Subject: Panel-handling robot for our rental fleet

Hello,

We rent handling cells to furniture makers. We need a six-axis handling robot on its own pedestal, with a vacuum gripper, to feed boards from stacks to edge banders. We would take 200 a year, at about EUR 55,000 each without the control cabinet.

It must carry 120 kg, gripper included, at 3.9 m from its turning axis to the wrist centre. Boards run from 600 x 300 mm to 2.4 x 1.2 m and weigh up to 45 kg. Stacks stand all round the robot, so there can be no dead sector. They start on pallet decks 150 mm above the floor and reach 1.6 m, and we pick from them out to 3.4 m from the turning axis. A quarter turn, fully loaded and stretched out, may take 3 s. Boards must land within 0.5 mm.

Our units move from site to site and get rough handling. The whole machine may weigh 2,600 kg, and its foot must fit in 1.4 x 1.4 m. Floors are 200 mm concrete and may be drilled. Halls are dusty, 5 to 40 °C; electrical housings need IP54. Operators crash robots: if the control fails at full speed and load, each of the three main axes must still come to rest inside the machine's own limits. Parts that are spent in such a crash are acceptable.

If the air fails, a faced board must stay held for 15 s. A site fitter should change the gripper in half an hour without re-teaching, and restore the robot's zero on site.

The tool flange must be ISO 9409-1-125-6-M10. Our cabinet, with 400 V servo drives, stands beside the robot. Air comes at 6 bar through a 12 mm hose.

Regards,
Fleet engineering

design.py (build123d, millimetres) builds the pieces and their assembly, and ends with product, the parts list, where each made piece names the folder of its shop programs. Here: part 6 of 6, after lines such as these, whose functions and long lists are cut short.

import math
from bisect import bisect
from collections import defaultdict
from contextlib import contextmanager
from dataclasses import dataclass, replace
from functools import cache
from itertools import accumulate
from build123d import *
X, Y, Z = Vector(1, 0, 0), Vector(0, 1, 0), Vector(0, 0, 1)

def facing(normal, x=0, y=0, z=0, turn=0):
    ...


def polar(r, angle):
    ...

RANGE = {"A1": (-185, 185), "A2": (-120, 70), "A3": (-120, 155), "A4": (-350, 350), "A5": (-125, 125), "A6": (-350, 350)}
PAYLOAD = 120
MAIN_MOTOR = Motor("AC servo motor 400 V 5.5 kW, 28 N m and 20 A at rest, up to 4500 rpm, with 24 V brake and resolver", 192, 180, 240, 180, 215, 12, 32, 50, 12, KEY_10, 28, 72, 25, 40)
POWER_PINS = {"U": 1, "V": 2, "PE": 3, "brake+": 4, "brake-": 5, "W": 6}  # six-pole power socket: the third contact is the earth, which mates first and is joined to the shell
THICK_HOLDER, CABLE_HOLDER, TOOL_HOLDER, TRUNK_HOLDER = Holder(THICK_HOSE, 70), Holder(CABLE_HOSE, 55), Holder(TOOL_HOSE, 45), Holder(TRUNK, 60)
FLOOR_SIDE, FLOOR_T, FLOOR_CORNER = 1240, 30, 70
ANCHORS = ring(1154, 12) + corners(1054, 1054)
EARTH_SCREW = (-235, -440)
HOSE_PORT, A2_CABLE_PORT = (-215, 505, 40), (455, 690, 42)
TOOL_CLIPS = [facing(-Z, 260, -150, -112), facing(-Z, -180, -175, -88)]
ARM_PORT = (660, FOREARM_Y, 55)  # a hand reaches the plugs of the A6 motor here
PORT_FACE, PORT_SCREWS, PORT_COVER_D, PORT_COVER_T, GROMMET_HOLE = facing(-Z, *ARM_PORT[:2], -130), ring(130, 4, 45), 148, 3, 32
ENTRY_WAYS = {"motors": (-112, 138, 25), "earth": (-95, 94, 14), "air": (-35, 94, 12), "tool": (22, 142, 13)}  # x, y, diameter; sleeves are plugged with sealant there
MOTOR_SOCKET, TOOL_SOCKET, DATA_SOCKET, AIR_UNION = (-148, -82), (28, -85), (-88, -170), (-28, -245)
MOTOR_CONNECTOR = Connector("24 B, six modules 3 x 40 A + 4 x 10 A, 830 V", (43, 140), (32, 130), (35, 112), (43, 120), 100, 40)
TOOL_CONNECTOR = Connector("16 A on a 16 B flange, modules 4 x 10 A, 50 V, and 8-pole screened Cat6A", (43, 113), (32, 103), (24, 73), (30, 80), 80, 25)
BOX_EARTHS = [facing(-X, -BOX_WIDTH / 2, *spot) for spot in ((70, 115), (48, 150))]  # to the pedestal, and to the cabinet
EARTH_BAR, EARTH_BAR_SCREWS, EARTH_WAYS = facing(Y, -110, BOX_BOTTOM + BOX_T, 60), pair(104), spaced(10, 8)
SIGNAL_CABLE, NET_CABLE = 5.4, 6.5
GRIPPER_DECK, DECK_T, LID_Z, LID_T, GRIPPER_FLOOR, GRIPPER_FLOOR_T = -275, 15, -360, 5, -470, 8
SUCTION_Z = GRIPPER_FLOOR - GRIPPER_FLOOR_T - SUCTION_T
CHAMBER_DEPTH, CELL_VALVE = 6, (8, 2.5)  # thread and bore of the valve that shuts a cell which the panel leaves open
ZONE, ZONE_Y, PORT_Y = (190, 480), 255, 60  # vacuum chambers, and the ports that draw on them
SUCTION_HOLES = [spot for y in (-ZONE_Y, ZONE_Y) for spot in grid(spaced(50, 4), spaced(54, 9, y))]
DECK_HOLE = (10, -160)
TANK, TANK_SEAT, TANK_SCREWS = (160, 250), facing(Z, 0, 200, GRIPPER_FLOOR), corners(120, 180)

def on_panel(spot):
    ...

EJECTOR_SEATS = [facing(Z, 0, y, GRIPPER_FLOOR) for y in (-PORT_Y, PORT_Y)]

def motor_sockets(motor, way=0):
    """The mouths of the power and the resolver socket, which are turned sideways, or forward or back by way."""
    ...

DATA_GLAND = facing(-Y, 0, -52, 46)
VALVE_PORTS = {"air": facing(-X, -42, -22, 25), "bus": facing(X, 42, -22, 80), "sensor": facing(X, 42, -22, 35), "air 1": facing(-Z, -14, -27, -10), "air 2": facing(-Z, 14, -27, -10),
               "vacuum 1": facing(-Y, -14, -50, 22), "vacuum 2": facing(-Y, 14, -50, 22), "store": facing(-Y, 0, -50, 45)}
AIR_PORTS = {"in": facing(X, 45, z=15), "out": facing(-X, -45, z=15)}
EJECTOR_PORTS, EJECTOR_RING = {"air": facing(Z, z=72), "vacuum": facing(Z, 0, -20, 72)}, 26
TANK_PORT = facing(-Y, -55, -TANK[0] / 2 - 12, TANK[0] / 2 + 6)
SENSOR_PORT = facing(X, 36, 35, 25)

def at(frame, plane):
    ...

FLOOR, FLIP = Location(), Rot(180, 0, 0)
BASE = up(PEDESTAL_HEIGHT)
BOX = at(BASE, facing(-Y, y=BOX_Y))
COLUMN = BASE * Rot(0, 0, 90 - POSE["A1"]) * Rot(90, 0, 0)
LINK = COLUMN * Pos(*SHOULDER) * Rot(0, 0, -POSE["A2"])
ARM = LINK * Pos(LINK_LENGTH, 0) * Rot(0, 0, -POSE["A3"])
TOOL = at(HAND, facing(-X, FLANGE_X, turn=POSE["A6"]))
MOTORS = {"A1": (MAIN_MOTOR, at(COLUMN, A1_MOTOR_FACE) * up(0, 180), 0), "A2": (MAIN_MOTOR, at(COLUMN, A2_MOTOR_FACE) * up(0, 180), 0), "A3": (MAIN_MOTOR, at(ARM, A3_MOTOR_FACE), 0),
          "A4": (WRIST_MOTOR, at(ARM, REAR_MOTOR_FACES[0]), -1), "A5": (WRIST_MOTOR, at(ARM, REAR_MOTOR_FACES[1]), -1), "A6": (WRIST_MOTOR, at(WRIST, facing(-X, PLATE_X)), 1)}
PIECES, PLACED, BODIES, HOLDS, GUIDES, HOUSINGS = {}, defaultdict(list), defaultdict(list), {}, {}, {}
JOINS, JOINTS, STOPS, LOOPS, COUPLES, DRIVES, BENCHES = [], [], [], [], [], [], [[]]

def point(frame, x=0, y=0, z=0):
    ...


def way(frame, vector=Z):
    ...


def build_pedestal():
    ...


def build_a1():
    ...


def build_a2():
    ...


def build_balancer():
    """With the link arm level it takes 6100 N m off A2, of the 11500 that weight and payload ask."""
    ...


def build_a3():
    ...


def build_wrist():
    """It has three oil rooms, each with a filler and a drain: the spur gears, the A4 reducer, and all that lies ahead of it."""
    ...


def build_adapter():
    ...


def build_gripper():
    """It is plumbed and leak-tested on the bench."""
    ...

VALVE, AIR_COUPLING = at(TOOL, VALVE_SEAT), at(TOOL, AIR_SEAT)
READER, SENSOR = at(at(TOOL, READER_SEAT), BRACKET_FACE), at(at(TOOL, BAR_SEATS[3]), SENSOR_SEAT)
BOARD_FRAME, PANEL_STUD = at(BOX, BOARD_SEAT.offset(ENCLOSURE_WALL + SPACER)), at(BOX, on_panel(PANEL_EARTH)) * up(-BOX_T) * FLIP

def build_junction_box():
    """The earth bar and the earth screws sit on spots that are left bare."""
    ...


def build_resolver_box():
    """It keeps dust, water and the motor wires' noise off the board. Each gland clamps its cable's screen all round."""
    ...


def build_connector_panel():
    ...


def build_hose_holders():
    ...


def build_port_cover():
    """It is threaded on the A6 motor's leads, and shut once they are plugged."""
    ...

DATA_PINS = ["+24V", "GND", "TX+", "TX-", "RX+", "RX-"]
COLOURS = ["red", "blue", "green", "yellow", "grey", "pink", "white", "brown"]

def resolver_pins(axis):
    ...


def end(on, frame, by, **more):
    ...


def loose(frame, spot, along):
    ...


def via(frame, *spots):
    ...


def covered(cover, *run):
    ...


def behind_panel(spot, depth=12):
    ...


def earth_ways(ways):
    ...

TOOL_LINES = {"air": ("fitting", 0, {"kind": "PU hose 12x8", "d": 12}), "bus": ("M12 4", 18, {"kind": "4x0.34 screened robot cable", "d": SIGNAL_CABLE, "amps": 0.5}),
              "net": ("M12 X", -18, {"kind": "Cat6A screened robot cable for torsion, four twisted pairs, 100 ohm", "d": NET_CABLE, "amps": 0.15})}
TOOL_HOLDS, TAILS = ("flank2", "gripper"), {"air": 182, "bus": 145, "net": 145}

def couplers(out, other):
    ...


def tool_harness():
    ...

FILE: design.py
def robot_harness():
    thick, cable, thin = "conduit 52", "conduit 31", "conduit 21"
    ends = {"motors": end("Connector panel-1", behind_panel(MOTOR_SOCKET), "heavy-duty 31", drawn="Motor socket-1", amps=40, mm2=6, fitted_in_place=True), "earth": earth_ways(EARTH_WAYS[1:]),
            "tool": end("Connector panel-1", behind_panel(TOOL_SOCKET), "heavy-duty 12", drawn="Tool socket-1", amps=10, fitted_in_place=True),
            "air": end("Air union-1", behind_panel(AIR_UNION, 22), "fitting"), **couplers(X, "Tool hose")}
    wires = [["PE", "motors.31", "earth.7", "6 mm2 flex green-yellow", 0]]
    cables = [{**line, "from": "air" if name == "air" else "tool", "to": f"{name} coupler"} for name, (_, _, line) in TOOL_LINES.items()]
    for k, (axis, (size, frame, sockets)) in enumerate(MOTORS.items(), 1):
        power, feedback = (at(frame, mouth) for mouth in motor_sockets(size, sockets))
        ends |= {f"m{k}": end(HOUSINGS[axis], power, f"M{size.socket} 6", keyed="by length and label"), f"r{k}": end(HOUSINGS[axis], feedback, "M23 12", keyed="by length and label"),
                 f"j{k}": {"board": "Resolver board-1", "ref": f"J{k}", "keyed": "by length and label", "fitted_in_place": True}}
        section, amps = ("6", 20) if size is MAIN_MOTOR else ("1.5", 5.7)
        cores = [("U", section, "black", amps), ("V", section, "brown", amps), ("W", section, "grey", amps), ("brake+", "0.5", "red", 1), ("brake-", "0.5", "blue", 1)]
        wires += [[f"{axis} {net}", f"motors.{5 * k - 5 + pin}", f"m{k}.{POWER_PINS[net]}", f"{mm2} mm2 flex torsion 600 V {colour}", load] for pin, (net, mm2, colour, load) in enumerate(cores, 1)]
        wires.append(["PE", f"earth.{k}", f"m{k}.{POWER_PINS['PE']}", f"{section} mm2 flex torsion 600 V green-yellow", 0])
        cables.append({"kind": "8x0.14 screened robot cable, twisted pairs", "d": SIGNAL_CABLE, "from": f"j{k}", "to": f"r{k}",
                       "cores": [[net, str(pin), str(pin), colour, 0.03] for pin, (net, colour) in enumerate(zip(resolver_pins(k), COLOURS), 1)]})
    holds = {**{name: hold for name, hold in HOLDS.items() if name not in (*TOOL_HOLDS, "gland7")},
             "window": loose(BOX, (0, 130, -90), Z), "well": loose(COLUMN, (0, 620, 0), Y), "mouth": loose(COLUMN, (5, 680, 5), Y), "port": loose(COLUMN, (*HOSE_PORT[:2], 120), Z),
             "cheek": loose(COLUMN, (545, 750, -270), X), "split": loose(ARM, (300, 40, -175), X), "inside": loose(ARM, (*ARM_PORT[:2], PORT_FACE.origin.Z + 20 - PORT_COVER_T / 2), Z),
             "rear": loose(ARM, (-235, 80, -137), X), "fan": loose(at(ARM, TOOL_CLIPS[0]), (-40, 0, TOOL_HOLDER.height), X)}
    through = lambda *names: [GUIDES[name]["at"] for name in names]
    entry = lambda name: via(BOX, *[(*ENTRY_WAYS[name][:2], z) for z in (16, -8)])
    runs = [
        covered("sleeve", "motors", 245, *entry("motors"), "window"), covered("sleeve", "earth", 230, *entry("earth"), "window"), covered("sleeve", "tool", 200, *entry("tool"), "window"),
        ["air", 320, *via(BOX, (-45, 50, 110), (-38, 80, 55)), *entry("air"), "window"],
        *[[f"j{k}", 82, f"gland{k}", length, "window"] for k, length in enumerate((98, 110, 125, 140, 155, 175), 1)],
        # A coil in the base takes up the turn of A1.
        covered("braid", "window", 65, "base", 1150, *via(BASE, (25, -110, 110), (125, -35, 80), (140, 90, 60), (30, 160, 60), (-60, 95, 90), (-15, 15, 175), (0, 0, 400)), "stay", 60, "well"),
        covered("sleeve", "well", 195, *via(COLUMN, (30, 680, 40)), "m1"), ["well", 205, *via(COLUMN, (25, 690, 30)), "r1"],
        covered("sleeve", "well", 860, *via(COLUMN, (50, 700, 60), (200, 700, 85), (330, 720, 0), (440, 695, -110), (*A2_CABLE_PORT[:2], -230)), "cheek"),
        covered("sleeve", "cheek", 160, "m2"), ["cheek", 165, "r2"],
        covered("braid", "well", 425, *via(COLUMN, (-60, 680, 10), (-170, 620, 10), (-212, 530, 40)), "port"),
        covered(cable, "port", 338, *via(COLUMN, (-210, 495, 210), (-160, 440, 295)), "side1", 1055, *via(COLUMN, (150, 400, 325)), *through("side2"),
                *via(COLUMN, (560, 385, 295), (760, 440, 290)), "shoulder1", 1130, *via(LINK, (500, -30, 260)), "elbow", 950,
                *via(LINK, (1215, -25, 265), (1250, -120, 320), (1245, -260, 300), (1195, -360, 200)), "arm1", 380, *via(ARM, (400, 160, -90), (380, 80, -170)), "split"),
        covered("sleeve", "split", 290, *via(ARM, (220, -40, -230)), "m3"), ["split", 310, *via(ARM, (220, -40, -260)), "r3"],
        covered("sleeve", "split", 570, *via(ARM, (260, -20, -180), (330, -70, -180), (520, -50, -185), (625, -45, -190)), "grommet", 20, "inside"),
        covered("sleeve", "inside", 150, "m6"), ["inside", 150, "r6"],
        covered(thin, "split", 525, *via(ARM, (130, 125, -165), (-40, 140, -155)), "motors1"), ["motors1", 46, "rear"],
        covered("sleeve", "rear", 120, "m4"), ["rear", 115, "r4"], covered("sleeve", "rear", 275, "m5"), ["rear", 240, "r5"], ["well", 61, "mouth"],
        covered(thick, "mouth", 680, *via(COLUMN, (-19, 760, -7), (-113, 780, -102), (-235, 715, -215)), "tail1", 690, *via(COLUMN, (-430, 450, -150), (-450, 425, 40)), "tray1", 3400,
                *via(COLUMN, (-155, 415, 385), (50, 415, 420)), *through("tray2"), *via(COLUMN, (480, 420, 430), (730, 540, 460)), *through("link1"), *via(LINK, (600, -12, 452)), *through("link2"),
                *via(LINK, (1190, -60, 430), (1225, -220, 400), (1195, -420, 335), (1080, -520, 220)), "forearm1"),
        covered(thin, "forearm1", 740, *via(ARM, (570, 160, -120), (520, 30, -230), (420, -130, -215)), "flank1", 41, "fan"), *[["fan", TAILS[name], f"{name} coupler"] for name in TOOL_LINES],
    ]
    return {"name": "Robot", "after": "Screw M3x16-1", "ends": ends, "holds": holds, "runs": runs, "wires": wires, "cables": cables}


def lead(name, first, last, run, cable, cover=None, beside=(), **more):
    """cable: its words, or the size of a single earth wire. beside: more cables between the same ends."""
    cores = {"wires": [["PE", "a.1", "b.1", f"{cable} green-yellow"]]} if isinstance(cable, str) else {"cables": [{**line, "from": "a", "to": "b"} for line in (cable, *beside)]}
    return {"name": name, "ends": {"a": first, "b": last}, "runs": [covered(cover, "a", *run, "b") if cover else ["a", *run, "b"]], **cores, **more}


def ring_lug(screw, d, frame, out):
    return {"on": screw, "by": f"ring M{d}", "at": point(frame), "out": out, "row": way(frame)}


def zone_hose(zone, port, d, length, lane):
    """From the valve box down through the deck, at its own place in the hole, to the zone's ejector."""
    ejector = end(f"Ejector-{zone}", at(at(TOOL, EJECTOR_SEATS[zone - 1]), EJECTOR_PORTS[port]), "fitting", after="@gripper floor")
    return lead(f"Zone {zone} {port}", end("Valve box-1", at(VALVE, VALVE_PORTS[f"{port} {zone}"]), "fitting"), ejector,
                [length, point(TOOL * Pos(*DECK_HOLE), *lane, GRIPPER_DECK - 8)], {"kind": f"PU hose {d}x{d - 2}", "d": d}, after="Valve box-1")


def floor_cable(name, first, drop, lane, length, cable, **more):
    """From the panel in at the cladding's upper notch, out at the lower one, and away to the cabinet. Each has its own lane."""
    inside = via(FLOOR, (lane, -560, 885 + lane / 3), (lane + 10, -490, 760), (*polar(480 + lane, -62), 330), (*polar(480, -50 + lane / 8), 110), (*polar(570, -44 + lane / 8), 55))
    wire = isinstance(cable, str)
    edge = {"by": "tape", "on": "Floor plate-1", **loose(FLOOR, (600, lane - 345, FLOOR_T + (4 if wire else cable["d"] / 2)), (4, 3, 0))}
    runs = [["a", length, *via(BASE, *drop), *inside, "edge"], {"via": ["edge", 718, *via(FLOOR, (770, lane - 170, 16), (950, lane + 5, 14)), "b"], "dressed": wire}]
    return lead(name, first, {"by": "open", "at": [1165, 70 + lane, 14], "out": [-1, 0, 0]}, [], cable, holds={"edge": edge}, runs=runs, **more)


def harnesses():
    panel = lambda spot, plane: at(at(BOX, on_panel(spot)), plane)
    data_cores = [[net, str(pin), str(pin), colour, 0.2 if pin < 3 else 0.05] for pin, (net, colour) in enumerate(zip(DATA_PINS, COLOURS), 1)]
    return [
        robot_harness(), tool_harness(),
        lead("Data lead", end("Connector panel-1", behind_panel(DATA_SOCKET), "M23 17", drawn="Data socket-1"), {"board": "Resolver board-1", "ref": "J7", "fitted_in_place": True}, [108, "gland7", 80],
             {"kind": "6x0.25 screened cable, twisted pairs", "d": SIGNAL_CABLE, "cores": data_cores}, after="Screw M3x16-1", holds={"gland7": HOLDS["gland7"]}),
        zone_hose(1, "air", 8, 285, (-10, 10)), zone_hose(2, "air", 8, 400, (10, 10)), zone_hose(1, "vacuum", 4, 340, (-14, -8)), zone_hose(2, "vacuum", 4, 450, (14, -8)),
        lead("Tank hose", end("Valve box-1", at(VALVE, VALVE_PORTS["store"]), "fitting"), end("Air tank-1", at(at(TOOL, TANK_SEAT), TANK_PORT), "fitting", after="@gripper floor"),
             [575, *via(TOOL, (10, -235, -170), (DECK_HOLE[0], DECK_HOLE[1] - 14, GRIPPER_DECK - 8), (-50, -90, -375))], {"kind": "PU hose 8x6", "d": 8}, after="Valve box-1"),
        lead("Feed hose", end("Air coupling-1", at(AIR_COUPLING, AIR_PORTS["out"]), "fitting"), end("Valve box-1", at(VALVE, VALVE_PORTS["air"]), "fitting"),
             [245, *via(TOOL, (-135, -130, -190), (-105, -162, -145))], {"kind": "blue PU hose 12x8", "d": 12}, after="Air coupling-1"),
        lead("Sensor lead", end("Valve box-1", at(VALVE, VALVE_PORTS["sensor"]), "M12 4"), end("Distance sensor-1", at(SENSOR, SENSOR_PORT), "M12 4"),
             [620, *via(TOOL, (135, -185, -160), (75, -235, -215), (80, -295, -252), (175, -305, -255), (195, -330, -330))], {"kind": "4x0.25 sensor cable", "d": 4.5, "amps": 0.1}, "conduit 10",
             after="Distance sensor-1"),
        lead("Panel bond", earth_ways(EARTH_WAYS[:1]), ring_lug("Nut M5-1", 5, PANEL_STUD, way(PANEL_STUD, -Y)), [165], "6 mm2 flex", after="Screw M3x16-1"),
        lead("Pedestal bond", ring_lug("Screw M8x16-1", 8, BASE * Pos(*EARTH_SCREW), way(BASE, -X)), ring_lug("Screw M6x10-1", 6, at(BOX, BOX_EARTHS[0]), way(BOX, -Y)), [150], "6 mm2"),
        floor_cable("Earth lead", ring_lug("Screw M6x10-2", 6, at(BOX, BOX_EARTHS[1]), way(BOX, (Z - Y).normalized())), [(-170, -600, -10), (-60, -625, -30)], 34, 1520, "16 mm2 flex",
                    after="Screw M3x16-1"),
        floor_cable("Motor cable", end("Motor socket-1", panel(MOTOR_SOCKET, MOTOR_CONNECTOR.outlet), "heavy-duty 31", drawn="Motor plug-1", amps=40), [(-150, -700, 20), (-110, -760, -60), (-35, -690, -75)],
                    -21, 1880, {"kind": "hybrid motor cable", "d": 27, "amps": 20}),
        floor_cable("Data cable", end("Data socket-1", panel(DATA_SOCKET, DATA_GLAND), "M23 17", drawn="Data plug-1"), [(-85, -660, 20), (-30, -640, -60)], -1, 1500, {"kind": "grey data cable", "d": 8, "amps": 0.2}),
        floor_cable("Tool cable", end("Tool socket-1", panel(TOOL_SOCKET, TOOL_CONNECTOR.outlet), "heavy-duty 12", drawn="Tool plug-1", amps=10), [(25, -660, 60), (15, -660, -40)], 10, 1560,
                    {"kind": "grey 4x0.34 screened bus cable", "d": 6, "amps": 0.5}, beside=[{"kind": "grey Cat6A screened cable, 100 ohm", "d": NET_CABLE, "amps": 0.15}]),
        floor_cable("Air line", end("Air union-1", panel(AIR_UNION, facing(Z, z=22)), "fitting"), [(-10, -680, 120), (25, -690, -20)], 23, 1640, {"kind": "PU hose 12x8", "d": 12}),
    ]


if __name__ == "__main__":
    build_pedestal()
    build_a1()
    build_a2()
    build_balancer()
    build_a3()
    build_wrist()
    build_hose_holders()
    build_adapter()
    build_gripper()
    build_junction_box()
    build_resolver_box()
    build_connector_panel()
    build_port_cover()

    assembly = Compound(children=[
        *[place * piece for place, piece in PLACED["Floor plate"]],  # Floor plate
        *[place * piece for place, piece in PLACED["Pedestal tube"]],  # Pedestal tube
        *[place * piece for place, piece in PLACED["Head flange"]],  # Head flange
        *[place * piece for place, piece in PLACED["Gusset"]],  # Gusset
        *[place * piece for place, piece in PLACED["Floor anchor"]],  # Floor anchor
        *[place * piece for place, piece in PLACED["Top plate"]],  # Top plate
        *[place * piece for place, piece in PLACED["Washer M24"]],  # Washer M24
        *[place * piece for place, piece in PLACED["Bolt M24x65"]],  # Bolt M24x65
        *[place * piece for place, piece in PLACED["Round pin 20"]],  # Round pin 20
        *[place * piece for place, piece in PLACED["Flat-sided pin 20"]],  # Flat-sided pin 20
        *[place * piece for place, piece in PLACED["Screw M8x16"]],  # Screw M8x16
        *[place * piece for place, piece in PLACED["Right cladding"]],  # Right cladding
        *[place * piece for place, piece in PLACED["Left cladding"]],  # Left cladding
        *[place * piece for place, piece in PLACED["Screw M5x12"]],  # Screw M5x12
        *[place * piece for place, piece in PLACED["Rotating column"]],  # Rotating column
        *[place * piece for place, piece in PLACED["Hose tray"]],  # Hose tray
        *[place * piece for place, piece in PLACED["Screw M8x20"]],  # Screw M8x20
        *[place * piece for place, piece in PLACED["Shaft seal 130x150"]],  # Shaft seal 130x150
        *[place * piece for place, piece in PLACED["Wave spring"]],  # Wave spring
        *[place * piece for place, piece in PLACED["Bearing 6828 outer ring"]],  # Bearing 6828 outer ring
        *[place * piece for place, piece in PLACED["Bearing 6828 inner ring"]],  # Bearing 6828 inner ring
        *[place * piece for place, piece in PLACED["A1 centre gear"]],  # A1 centre gear
        *[place * piece for place, piece in PLACED["A1 reducer case"]],  # A1 reducer case
        *[place * piece for place, piece in PLACED["A1 reducer carrier"]],  # A1 reducer carrier
        *[place * piece for place, piece in PLACED["A1 reducer main bearing"]],  # A1 reducer main bearing
        *[place * piece for place, piece in PLACED["A1 reducer lip seal"]],  # A1 reducer lip seal
        *[place * piece for place, piece in PLACED["A1 reducer O-ring"]],  # A1 reducer O-ring
        *[place * piece for place, piece in PLACED["A1 reducer face O-ring"]],  # A1 reducer face O-ring
        *[place * piece for place, piece in PLACED["A1 reducer centre bearing outer ring"]],  # A1 reducer centre bearing outer ring
        *[place * piece for place, piece in PLACED["A1 reducer centre bearing inner ring"]],  # A1 reducer centre bearing inner ring
        *[place * piece for place, piece in PLACED["A1 reducer crank"]],  # A1 reducer crank
        *[place * piece for place, piece in PLACED["A1 reducer disc"]],  # A1 reducer disc
        *[place * piece for place, piece in PLACED["Dowel 12x28"]],  # Dowel 12x28
        *[place * piece for place, piece in PLACED["Taper plug M18"]],  # Taper plug M18
        *[place * piece for place, piece in PLACED["Sealing ring"]],  # Sealing ring
        *[place * piece for place, piece in PLACED["Oil plug"]],  # Oil plug
        *[place * piece for place, piece in PLACED["Screw M16x80"]],  # Screw M16x80
        *[place * piece for place, piece in PLACED["Base frame"]],  # Base frame
        *[place * piece for place, piece in PLACED["Cable tube"]],  # Cable tube
        *[place * piece for place, piece in PLACED["Drag stop"]],  # Drag stop
        *[place * piece for place, piece in PLACED["Crush tube"]],  # Crush tube
        *[place * piece for place, piece in PLACED["Trough cover"]],  # Trough cover
        *[place * piece for place, piece in PLACED["Screw M12x40"]],  # Screw M12x40
        *[place * piece for place, piece in PLACED["Hatch cover"]],  # Hatch cover
        *[place * piece for place, piece in PLACED["Screw M16x60"]],  # Screw M16x60
        *[place * piece for place, piece in PLACED["Trunk clamp"]],  # Trunk clamp
        *[place * piece for place, piece in PLACED["Screw M8x25"]],  # Screw M8x25
        *[place * piece for place, piece in PLACED["Bolt M24x75"]],  # Bolt M24x75
        *[place * piece for place, piece in PLACED["Taper plug"]],  # Taper plug
        *[place * piece for place, piece in PLACED["Angle bracket"]],  # Angle bracket
        *[place * piece for place, piece in PLACED["Main motor housing"]],  # Main motor housing
        *[place * piece for place, piece in PLACED["Main motor stator"]],  # Main motor stator
        *[place * piece for place, piece in PLACED["Main motor rotor"]],  # Main motor rotor
        *[place * piece for place, piece in PLACED["Main motor bearing"]],  # Main motor bearing
        *[place * piece for place, piece in PLACED["Main motor brake"]],  # Main motor brake
        *[place * piece for place, piece in PLACED["Main motor resolver"]],  # Main motor resolver
        *[place * piece for place, piece in PLACED["Key 10x32"]],  # Key 10x32
        *[place * piece for place, piece in PLACED["A1 pinion"]],  # A1 pinion
        *[place * piece for place, piece in PLACED["Screw M12x60"]],  # Screw M12x60
        *[place * piece for place, piece in PLACED["Screw M12x35"]],  # Screw M12x35
        *[place * piece for place, piece in PLACED["Thick hose holder"]],  # Thick hose holder
        *[place * piece for place, piece in PLACED["Thick hose holder band"]],  # Thick hose holder band
        *[place * piece for place, piece in PLACED["Thick hose guide"]],  # Thick hose guide
        *[place * piece for place, piece in PLACED["Thick hose guide band"]],  # Thick hose guide band
        *[place * piece for place, piece in PLACED["Cable hose holder"]],  # Cable hose holder
        *[place * piece for place, piece in PLACED["Cable hose guide"]],  # Cable hose guide
        *[place * piece for place, piece in PLACED["Gauge cartridge 54"]],  # Gauge cartridge 54
        *[place * piece for place, piece in PLACED["Link arm"]],  # Link arm
        *[place * piece for place, piece in PLACED["Elbow hose holder"]],  # Elbow hose holder
        *[place * piece for place, piece in PLACED["A2 reducer case"]],  # A2 reducer case
        *[place * piece for place, piece in PLACED["A2 reducer carrier"]],  # A2 reducer carrier
        *[place * piece for place, piece in PLACED["A2 reducer main bearing"]],  # A2 reducer main bearing
        *[place * piece for place, piece in PLACED["A2 reducer lip seal"]],  # A2 reducer lip seal
        *[place * piece for place, piece in PLACED["A2 reducer O-ring"]],  # A2 reducer O-ring
        *[place * piece for place, piece in PLACED["A2 reducer face O-ring"]],  # A2 reducer face O-ring
        *[place * piece for place, piece in PLACED["A2 reducer crank"]],  # A2 reducer crank
        *[place * piece for place, piece in PLACED["A2 reducer disc"]],  # A2 reducer disc
        *[place * piece for place, piece in PLACED["Screw M16x120"]],  # Screw M16x120
        *[place * piece for place, piece in PLACED["Buffer 70x55"]],  # Buffer 70x55
        *[place * piece for place, piece in PLACED["Buffer 70x55 plate"]],  # Buffer 70x55 plate
        *[place * piece for place, piece in PLACED["Screw M8x55"]],  # Screw M8x55
        *[place * piece for place, piece in PLACED["Buffer 55x35"]],  # Buffer 55x35
        *[place * piece for place, piece in PLACED["Buffer 55x35 plate"]],  # Buffer 55x35 plate
        *[place * piece for place, piece in PLACED["Screw M8x40"]],  # Screw M8x40
        *[place * piece for place, piece in PLACED["Screw M12x130"]],  # Screw M12x130
        *[place * piece for place, piece in PLACED["A2 pinion"]],  # A2 pinion
        *[place * piece for place, piece in PLACED["Screw M12x55"]],  # Screw M12x55
        *[place * piece for place, piece in PLACED["Balancer cylinder"]],  # Balancer cylinder
        *[place * piece for place, piece in PLACED["Balancer rod"]],  # Balancer rod
        *[place * piece for place, piece in PLACED["Bellows clamp"]],  # Bellows clamp
        *[place * piece for place, piece in PLACED["Grease nipple"]],  # Grease nipple
        *[place * piece for place, piece in PLACED["Balancer vent cap"]],  # Balancer vent cap
        *[place * piece for place, piece in PLACED["Balancer plug"]],  # Balancer plug
        *[place * piece for place, piece in PLACED["Balancer valve"]],  # Balancer valve
        *[place * piece for place, piece in PLACED["Pressure gauge"]],  # Pressure gauge
        *[place * piece for place, piece in PLACED["Tail pin"]],  # Tail pin
        *[place * piece for place, piece in PLACED["Screw M8x130"]],  # Screw M8x130
        *[place * piece for place, piece in PLACED["Fork pin"]],  # Fork pin
        *[place * piece for place, piece in PLACED["Arm"]],  # Arm
        *[place * piece for place, piece in PLACED["Shaft seal 35x47"]],  # Shaft seal 35x47
        *[place * piece for place, piece in PLACED["A3 reducer case"]],  # A3 reducer case
        *[place * piece for place, piece in PLACED["A3 reducer carrier"]],  # A3 reducer carrier
        *[place * piece for place, piece in PLACED["A3 reducer main bearing"]],  # A3 reducer main bearing
        *[place * piece for place, piece in PLACED["A3 reducer lip seal"]],  # A3 reducer lip seal
        *[place * piece for place, piece in PLACED["A3 reducer O-ring"]],  # A3 reducer O-ring
        *[place * piece for place, piece in PLACED["A3 reducer face O-ring"]],  # A3 reducer face O-ring
        *[place * piece for place, piece in PLACED["A3 reducer crank"]],  # A3 reducer crank
        *[place * piece for place, piece in PLACED["A3 reducer disc"]],  # A3 reducer disc
        *[place * piece for place, piece in PLACED["Screw M12x80"]],  # Screw M12x80
        *[place * piece for place, piece in PLACED["Dowel 8x16"]],  # Dowel 8x16
        *[place * piece for place, piece in PLACED["Arm extension"]],  # Arm extension
        *[place * piece for place, piece in PLACED["Screw M12x50"]],  # Screw M12x50
        *[place * piece for place, piece in PLACED["A3 pinion"]],  # A3 pinion
        *[place * piece for place, piece in PLACED["Bonded seal"]],  # Bonded seal
        *[place * piece for place, piece in PLACED["Screw M12x150"]],  # Screw M12x150
        *[place * piece for place, piece in PLACED["Wrist body"]],  # Wrist body
        *[place * piece for place, piece in PLACED["Buffer 40x44"]],  # Buffer 40x44
        *[place * piece for place, piece in PLACED["Screw M5x10"]],  # Screw M5x10
        *[place * piece for place, piece in PLACED["A5 tube"]],  # A5 tube
        *[place * piece for place, piece in PLACED["Needle bearing"]],  # Needle bearing
        *[place * piece for place, piece in PLACED["Snap ring 30"]],  # Snap ring 30
        *[place * piece for place, piece in PLACED["Bearing 6906 outer ring"]],  # Bearing 6906 outer ring
        *[place * piece for place, piece in PLACED["Bearing 6906 inner ring"]],  # Bearing 6906 inner ring
        *[place * piece for place, piece in PLACED["Shim 37"]],  # Shim 37
        *[place * piece for place, piece in PLACED["Seal sleeve"]],  # Seal sleeve
        *[place * piece for place, piece in PLACED["Shaft seal 30x42"]],  # Shaft seal 30x42
        *[place * piece for place, piece in PLACED["Shim 30"]],  # Shim 30
        *[place * piece for place, piece in PLACED["Mitre gear 29"]],  # Mitre gear 29
        *[place * piece for place, piece in PLACED["A6 shaft"]],  # A6 shaft
        *[place * piece for place, piece in PLACED["Thrust washer"]],  # Thrust washer
        *[place * piece for place, piece in PLACED["Shim 15"]],  # Shim 15
        *[place * piece for place, piece in PLACED["Key 5x12"]],  # Key 5x12
        *[place * piece for place, piece in PLACED["Mitre gear 20"]],  # Mitre gear 20
        *[place * piece for place, piece in PLACED["Snap ring 15"]],  # Snap ring 15
        *[place * piece for place, piece in PLACED["Bore cap"]],  # Bore cap
        *[place * piece for place, piece in PLACED["Roll reducer case"]],  # Roll reducer case
        *[place * piece for place, piece in PLACED["Roll reducer carrier"]],  # Roll reducer carrier
        *[place * piece for place, piece in PLACED["Roll reducer main bearing"]],  # Roll reducer main bearing
        *[place * piece for place, piece in PLACED["Roll reducer lip seal"]],  # Roll reducer lip seal
        *[place * piece for place, piece in PLACED["Roll reducer O-ring"]],  # Roll reducer O-ring
        *[place * piece for place, piece in PLACED["Roll reducer face O-ring"]],  # Roll reducer face O-ring
        *[place * piece for place, piece in PLACED["Roll reducer crank"]],  # Roll reducer crank
        *[place * piece for place, piece in PLACED["Roll reducer disc"]],  # Roll reducer disc
        *[place * piece for place, piece in PLACED["A4 tube"]],  # A4 tube
        *[place * piece for place, piece in PLACED["Snap ring 45"]],  # Snap ring 45
        *[place * piece for place, piece in PLACED["Shaft seal 30x37"]],  # Shaft seal 30x37
        *[place * piece for place, piece in PLACED["Screw M10x60"]],  # Screw M10x60
        *[place * piece for place, piece in PLACED["Wrist housing"]],  # Wrist housing
        *[place * piece for place, piece in PLACED["Shaft seal 45x62"]],  # Shaft seal 45x62
        *[place * piece for place, piece in PLACED["Screw M8x35"]],  # Screw M8x35
        *[place * piece for place, piece in PLACED["Gauge bridge"]],  # Gauge bridge
        *[place * piece for place, piece in PLACED["Screw M8x45"]],  # Screw M8x45
        *[place * piece for place, piece in PLACED["Gauge cartridge 28"]],  # Gauge cartridge 28
        *[place * piece for place, piece in PLACED["Bearing 6909 outer ring"]],  # Bearing 6909 outer ring
        *[place * piece for place, piece in PLACED["Bearing 6909 inner ring"]],  # Bearing 6909 inner ring
        *[place * piece for place, piece in PLACED["A4 wheel"]],  # A4 wheel
        *[place * piece for place, piece in PLACED["A5 wheel"]],  # A5 wheel
        *[place * piece for place, piece in PLACED["Shaft seal 15x21"]],  # Shaft seal 15x21
        *[place * piece for place, piece in PLACED["Shim 15x1"]],  # Shim 15x1
        *[place * piece for place, piece in PLACED["Dowel 8x24"]],  # Dowel 8x24
        *[place * piece for place, piece in PLACED["Gear plate"]],  # Gear plate
        *[place * piece for place, piece in PLACED["Shaft seal 20x35"]],  # Shaft seal 20x35
        *[place * piece for place, piece in PLACED["Bearing 6004 outer ring"]],  # Bearing 6004 outer ring
        *[place * piece for place, piece in PLACED["Bearing 6004 inner ring"]],  # Bearing 6004 inner ring
        *[place * piece for place, piece in PLACED["A4 pinion shaft"]],  # A4 pinion shaft
        *[place * piece for place, piece in PLACED["Snap ring 20"]],  # Snap ring 20
        *[place * piece for place, piece in PLACED["A5 pinion shaft"]],  # A5 pinion shaft
        *[place * piece for place, piece in PLACED["Wrist motor housing, sockets back"]],  # Wrist motor housing, sockets back
        *[place * piece for place, piece in PLACED["Wrist motor stator"]],  # Wrist motor stator
        *[place * piece for place, piece in PLACED["Wrist motor rotor"]],  # Wrist motor rotor
        *[place * piece for place, piece in PLACED["Wrist motor bearing"]],  # Wrist motor bearing
        *[place * piece for place, piece in PLACED["Wrist motor brake"]],  # Wrist motor brake
        *[place * piece for place, piece in PLACED["Wrist motor resolver"]],  # Wrist motor resolver
        *[place * piece for place, piece in PLACED["Key 6x25"]],  # Key 6x25
        *[place * piece for place, piece in PLACED["Coupling"]],  # Coupling
        *[place * piece for place, piece in PLACED["Set screw"]],  # Set screw
        *[place * piece for place, piece in PLACED["Screw M8x30"]],  # Screw M8x30
        *[place * piece for place, piece in PLACED["Swing housing"]],  # Swing housing
        *[place * piece for place, piece in PLACED["Bend reducer case"]],  # Bend reducer case
        *[place * piece for place, piece in PLACED["Bend reducer carrier"]],  # Bend reducer carrier
        *[place * piece for place, piece in PLACED["Bend reducer main bearing"]],  # Bend reducer main bearing
        *[place * piece for place, piece in PLACED["Bend reducer lip seal"]],  # Bend reducer lip seal
        *[place * piece for place, piece in PLACED["Bend reducer O-ring"]],  # Bend reducer O-ring
        *[place * piece for place, piece in PLACED["Bend reducer face O-ring"]],  # Bend reducer face O-ring
        *[place * piece for place, piece in PLACED["Bend reducer crank"]],  # Bend reducer crank
        *[place * piece for place, piece in PLACED["Bend reducer disc"]],  # Bend reducer disc
        *[place * piece for place, piece in PLACED["A5 stub shaft"]],  # A5 stub shaft
        *[place * piece for place, piece in PLACED["O-ring 156"]],  # O-ring 156
        *[place * piece for place, piece in PLACED["Reducer cover"]],  # Reducer cover
        *[place * piece for place, piece in PLACED["Bearing sleeve"]],  # Bearing sleeve
        *[place * piece for place, piece in PLACED["O-ring 41.5"]],  # O-ring 41.5
        *[place * piece for place, piece in PLACED["Bearing 6002 outer ring"]],  # Bearing 6002 outer ring
        *[place * piece for place, piece in PLACED["Bearing 6002 inner ring"]],  # Bearing 6002 inner ring
        *[place * piece for place, piece in PLACED["Bearing 6804 outer ring"]],  # Bearing 6804 outer ring
        *[place * piece for place, piece in PLACED["Bearing 6804 inner ring"]],  # Bearing 6804 inner ring
        *[place * piece for place, piece in PLACED["Cross shaft"]],  # Cross shaft
        *[place * piece for place, piece in PLACED["Screw M5x16"]],  # Screw M5x16
        *[place * piece for place, piece in PLACED["A6 pinion"]],  # A6 pinion
        *[place * piece for place, piece in PLACED["A6 wheel"]],  # A6 wheel
        *[place * piece for place, piece in PLACED["Gear cover"]],  # Gear cover
        *[place * piece for place, piece in PLACED["Screw M6x30"]],  # Screw M6x30
        *[place * piece for place, piece in PLACED["Flange reducer case"]],  # Flange reducer case
        *[place * piece for place, piece in PLACED["Flange reducer carrier"]],  # Flange reducer carrier
        *[place * piece for place, piece in PLACED["Flange reducer main bearing"]],  # Flange reducer main bearing
        *[place * piece for place, piece in PLACED["Flange reducer lip seal"]],  # Flange reducer lip seal
        *[place * piece for place, piece in PLACED["Flange reducer O-ring"]],  # Flange reducer O-ring
        *[place * piece for place, piece in PLACED["Flange reducer face O-ring"]],  # Flange reducer face O-ring
        *[place * piece for place, piece in PLACED["Flange reducer crank"]],  # Flange reducer crank
        *[place * piece for place, piece in PLACED["Flange reducer disc"]],  # Flange reducer disc
        *[place * piece for place, piece in PLACED["A6 stub shaft"]],  # A6 stub shaft
        *[place * piece for place, piece in PLACED["Tool flange"]],  # Tool flange
        *[place * piece for place, piece in PLACED["Dowel 10x24"]],  # Dowel 10x24
        *[place * piece for place, piece in PLACED["Washer M8"]],  # Washer M8
        *[place * piece for place, piece in PLACED["Screw M8x120"]],  # Screw M8x120
        *[place * piece for place, piece in PLACED["Wrist motor housing"]],  # Wrist motor housing
        *[place * piece for place, piece in PLACED["Drive tube"]],  # Drive tube
        *[place * piece for place, piece in PLACED["Motor hub"]],  # Motor hub
        *[place * piece for place, piece in PLACED["Spline hub"]],  # Spline hub
        *[place * piece for place, piece in PLACED["Shoulder hose holder"]],  # Shoulder hose holder
        *[place * piece for place, piece in PLACED["Tool hose holder"]],  # Tool hose holder
        *[place * piece for place, piece in PLACED["Rear post"]],  # Rear post
        *[place * piece for place, piece in PLACED["Middle post"]],  # Middle post
        *[place * piece for place, piece in PLACED["Front post"]],  # Front post
        *[place * piece for place, piece in PLACED["Hose rail"]],  # Hose rail
        *[place * piece for place, piece in PLACED["Rail cap"]],  # Rail cap
        *[place * piece for place, piece in PLACED["Large washer"]],  # Large washer
        *[place * piece for place, piece in PLACED["Screw M10x110"]],  # Screw M10x110
        *[place * piece for place, piece in PLACED["Screw M10x130"]],  # Screw M10x130
        *[place * piece for place, piece in PLACED["Screw M10x160"]],  # Screw M10x160
        *[place * piece for place, piece in PLACED["Gripper adapter"]],  # Gripper adapter
        *[place * piece for place, piece in PLACED["Neck plate"]],  # Neck plate
        *[place * piece for place, piece in PLACED["Washer M10"]],  # Washer M10
        *[place * piece for place, piece in PLACED["Screw M10x40"]],  # Screw M10x40
        *[place * piece for place, piece in PLACED["Screw M10x35"]],  # Screw M10x35
        *[place * piece for place, piece in PLACED["Gripper deck"]],  # Gripper deck
        *[place * piece for place, piece in PLACED["Neck tube"]],  # Neck tube
        *[place * piece for place, piece in PLACED["Round pin 10"]],  # Round pin 10
        *[place * piece for place, piece in PLACED["Flat-sided pin 10"]],  # Flat-sided pin 10
        *[place * piece for place, piece in PLACED["Washer M12"]],  # Washer M12
        *[place * piece for place, piece in PLACED["Screw M12x45"]],  # Screw M12x45
        *[place * piece for place, piece in PLACED["Side wall"]],  # Side wall
        *[place * piece for place, piece in PLACED["Screw M5x20"]],  # Screw M5x20
        *[place * piece for place, piece in PLACED["Bulkhead"]],  # Bulkhead
        *[place * piece for place, piece in PLACED["Hood side"]],  # Hood side
        *[place * piece for place, piece in PLACED["Hood end"]],  # Hood end
        *[place * piece for place, piece in PLACED["Hood lid"]],  # Hood lid
        *[place * piece for place, piece in PLACED["Gripper floor"]],  # Gripper floor
        *[place * piece for place, piece in PLACED["Ejector O-ring"]],  # Ejector O-ring
        *[place * piece for place, piece in PLACED["Ejector"]],  # Ejector
        *[place * piece for place, piece in PLACED["Air tank"]],  # Air tank
        *[place * piece for place, piece in PLACED["Sensor bar"]],  # Sensor bar
        *[place * piece for place, piece in PLACED["Screw M5x25"]],  # Screw M5x25
        *[place * piece for place, piece in PLACED["Suction plate"]],  # Suction plate
        *[place * piece for place, piece in PLACED["Gasket"]],  # Gasket
        *[place * piece for place, piece in PLACED["Cell valve"]],  # Cell valve
        *[place * piece for place, piece in PLACED["Screw M5x30"]],  # Screw M5x30
        *[place * piece for place, piece in PLACED["Foam mat"]],  # Foam mat
        *[place * piece for place, piece in PLACED["Valve box"]],  # Valve box
        *[place * piece for place, piece in PLACED["Air coupling"]],  # Air coupling

        *[place * piece for place, piece in PLACED["Neck plug"]],  # Neck plug
        *[place * piece for place, piece in PLACED["Code reader"]],  # Code reader
        *[place * piece for place, piece in PLACED["Distance sensor"]],  # Distance sensor
        *[place * piece for place, piece in PLACED["Screw M5x40"]],  # Screw M5x40
        *[place * piece for place, piece in PLACED["Junction box"]],  # Junction box
        *[place * piece for place, piece in PLACED["Left box side"]],  # Left box side
        *[place * piece for place, piece in PLACED["Right box side"]],  # Right box side
        *[place * piece for place, piece in PLACED["Box rim"]],  # Box rim
        *[place * piece for place, piece in PLACED["Clinch nut M6"]],  # Clinch nut M6
        *[place * piece for place, piece in PLACED["Entry plate"]],  # Entry plate
        *[place * piece for place, piece in PLACED["Screw M4x6"]],  # Screw M4x6
        *[place * piece for place, piece in PLACED["Earth bar"]],  # Earth bar
        *[place * piece for place, piece in PLACED["Screw M6x12"]],  # Screw M6x12
        *[place * piece for place, piece in PLACED["Screw M6x10"]],  # Screw M6x10
        *[place * piece for place, piece in PLACED["Resolver box"]],  # Resolver box
        *[place * piece for place, piece in PLACED["Cable gland"]],  # Cable gland
        *[place * piece for place, piece in PLACED["Board spacer"]],  # Board spacer
        *[place * piece for place, piece in PLACED["Resolver board"]],  # Resolver board
        *[place * piece for place, piece in PLACED["Screw M3x16"]],  # Screw M3x16
        *[place * piece for place, piece in PLACED["Resolver box lid"]],  # Resolver box lid
        *[place * piece for place, piece in PLACED["Screw M4x12"]],  # Screw M4x12
        *[place * piece for place, piece in PLACED["Panel gasket"]],  # Panel gasket
        *[place * piece for place, piece in PLACED["Gasket spacer"]],  # Gasket spacer
        *[place * piece for place, piece in PLACED["Connector panel"]],  # Connector panel
        *[place * piece for place, piece in PLACED["Clinch nut M4"]],  # Clinch nut M4
        *[place * piece for place, piece in PLACED["Motor socket"]],  # Motor socket
        *[place * piece for place, piece in PLACED["Screw M4x10"]],  # Screw M4x10
        *[place * piece for place, piece in PLACED["Tool socket"]],  # Tool socket
        *[place * piece for place, piece in PLACED["Data socket"]],  # Data socket
        *[place * piece for place, piece in PLACED["Dummy socket"]],  # Dummy socket
        *[place * piece for place, piece in PLACED["Screw M3x6"]],  # Screw M3x6
        *[place * piece for place, piece in PLACED["Air union"]],  # Air union
        *[place * piece for place, piece in PLACED["Union nut"]],  # Union nut
        *[place * piece for place, piece in PLACED["Blanking plug 32"]],  # Blanking plug 32
        *[place * piece for place, piece in PLACED["Blanking plug 25"]],  # Blanking plug 25
        *[place * piece for place, piece in PLACED["Blanking plug 8"]],  # Blanking plug 8
        *[place * piece for place, piece in PLACED["Square cap"]],  # Square cap
        *[place * piece for place, piece in PLACED["Screw M5x8"]],  # Screw M5x8
        *[place * piece for place, piece in PLACED["Nut M5"]],  # Nut M5
        *[place * piece for place, piece in PLACED["Motor plug"]],  # Motor plug
        *[place * piece for place, piece in PLACED["Tool plug"]],  # Tool plug
        *[place * piece for place, piece in PLACED["Data plug"]],  # Data plug
        *[place * piece for place, piece in PLACED["Port cover"]],  # Port cover
        *[place * piece for place, piece in PLACED["Grommet"]],  # Grommet
    ])

    product = {
        "name": "Six-axis panel handling robot, 120 kg at 3.9 m, on a pedestal, with vacuum gripper",
        "yearly": 200,
        "pieces": PIECES,
        "bodies": dict(BODIES),
        "joins": JOINS,
        # The ranges are the controller's. A1, A2, A3 and A5 have end stops just beyond them.
        "joints": sorted(JOINTS, key=lambda joint: joint["name"] not in RANGE),
        "stops": STOPS,
        "loops": LOOPS,
        "couples": COUPLES,
        "drives": sorted(DRIVES, key=lambda drive: drive["joint"]),
        "tools": [{"on": "Tool flange-1", "at": point(TOOL), "payload_kg": PAYLOAD}],  # gripper and panel together
        "harnesses": harnesses(),
        "order": BENCHES[0],
        "show": [{"move": {"A2": -10, "A3": -15, "A5": 25}, "seconds": 0.8},
                 {"move": {"A1": -60, "A2": 10, "A3": -35, "A5": 25, "A6": 90}, "seconds": 1.1},
                 {"move": {"A1": -125, "A2": -10, "A3": -25, "A4": 70, "A5": 55, "A6": 0}, "seconds": 1.1},
                 {"move": {"A1": -190, "A2": 5, "A3": -8, "A4": 0, "A5": 3, "A6": -30}, "seconds": 1.1},
                 {"move": {"A1": 0, "A2": 0, "A3": 0, "A5": 0, "A6": 0}, "seconds": 2.4}],
        "stands": False,
        "mounted": ["Floor plate-1", *[f"Floor anchor-{k + 1}" for k in range(len(ANCHORS))]],
        # Estimates: 1220 kg for the robot, 920 for the pedestal, 55 for the gripper.
        "spec": {"grams": 2195000, "volts": 400, "mates": [["Tool flange-1", "PCD 125"]],
                 # The 0.6 bar are below the air's pressure, not above it
                 "flows": [{"of": "air", "bar": 0.6, "in": point(TOOL, *hole, SUCTION_Z + 2), "out": point(TOOL, 0, y, GRIPPER_FLOOR - 3), "bore": 0.8 * CELL_VALVE[1]}
                           for hole, y in ((SUCTION_HOLES[0], -PORT_Y), (SUCTION_HOLES[-1], PORT_Y))]},
    }
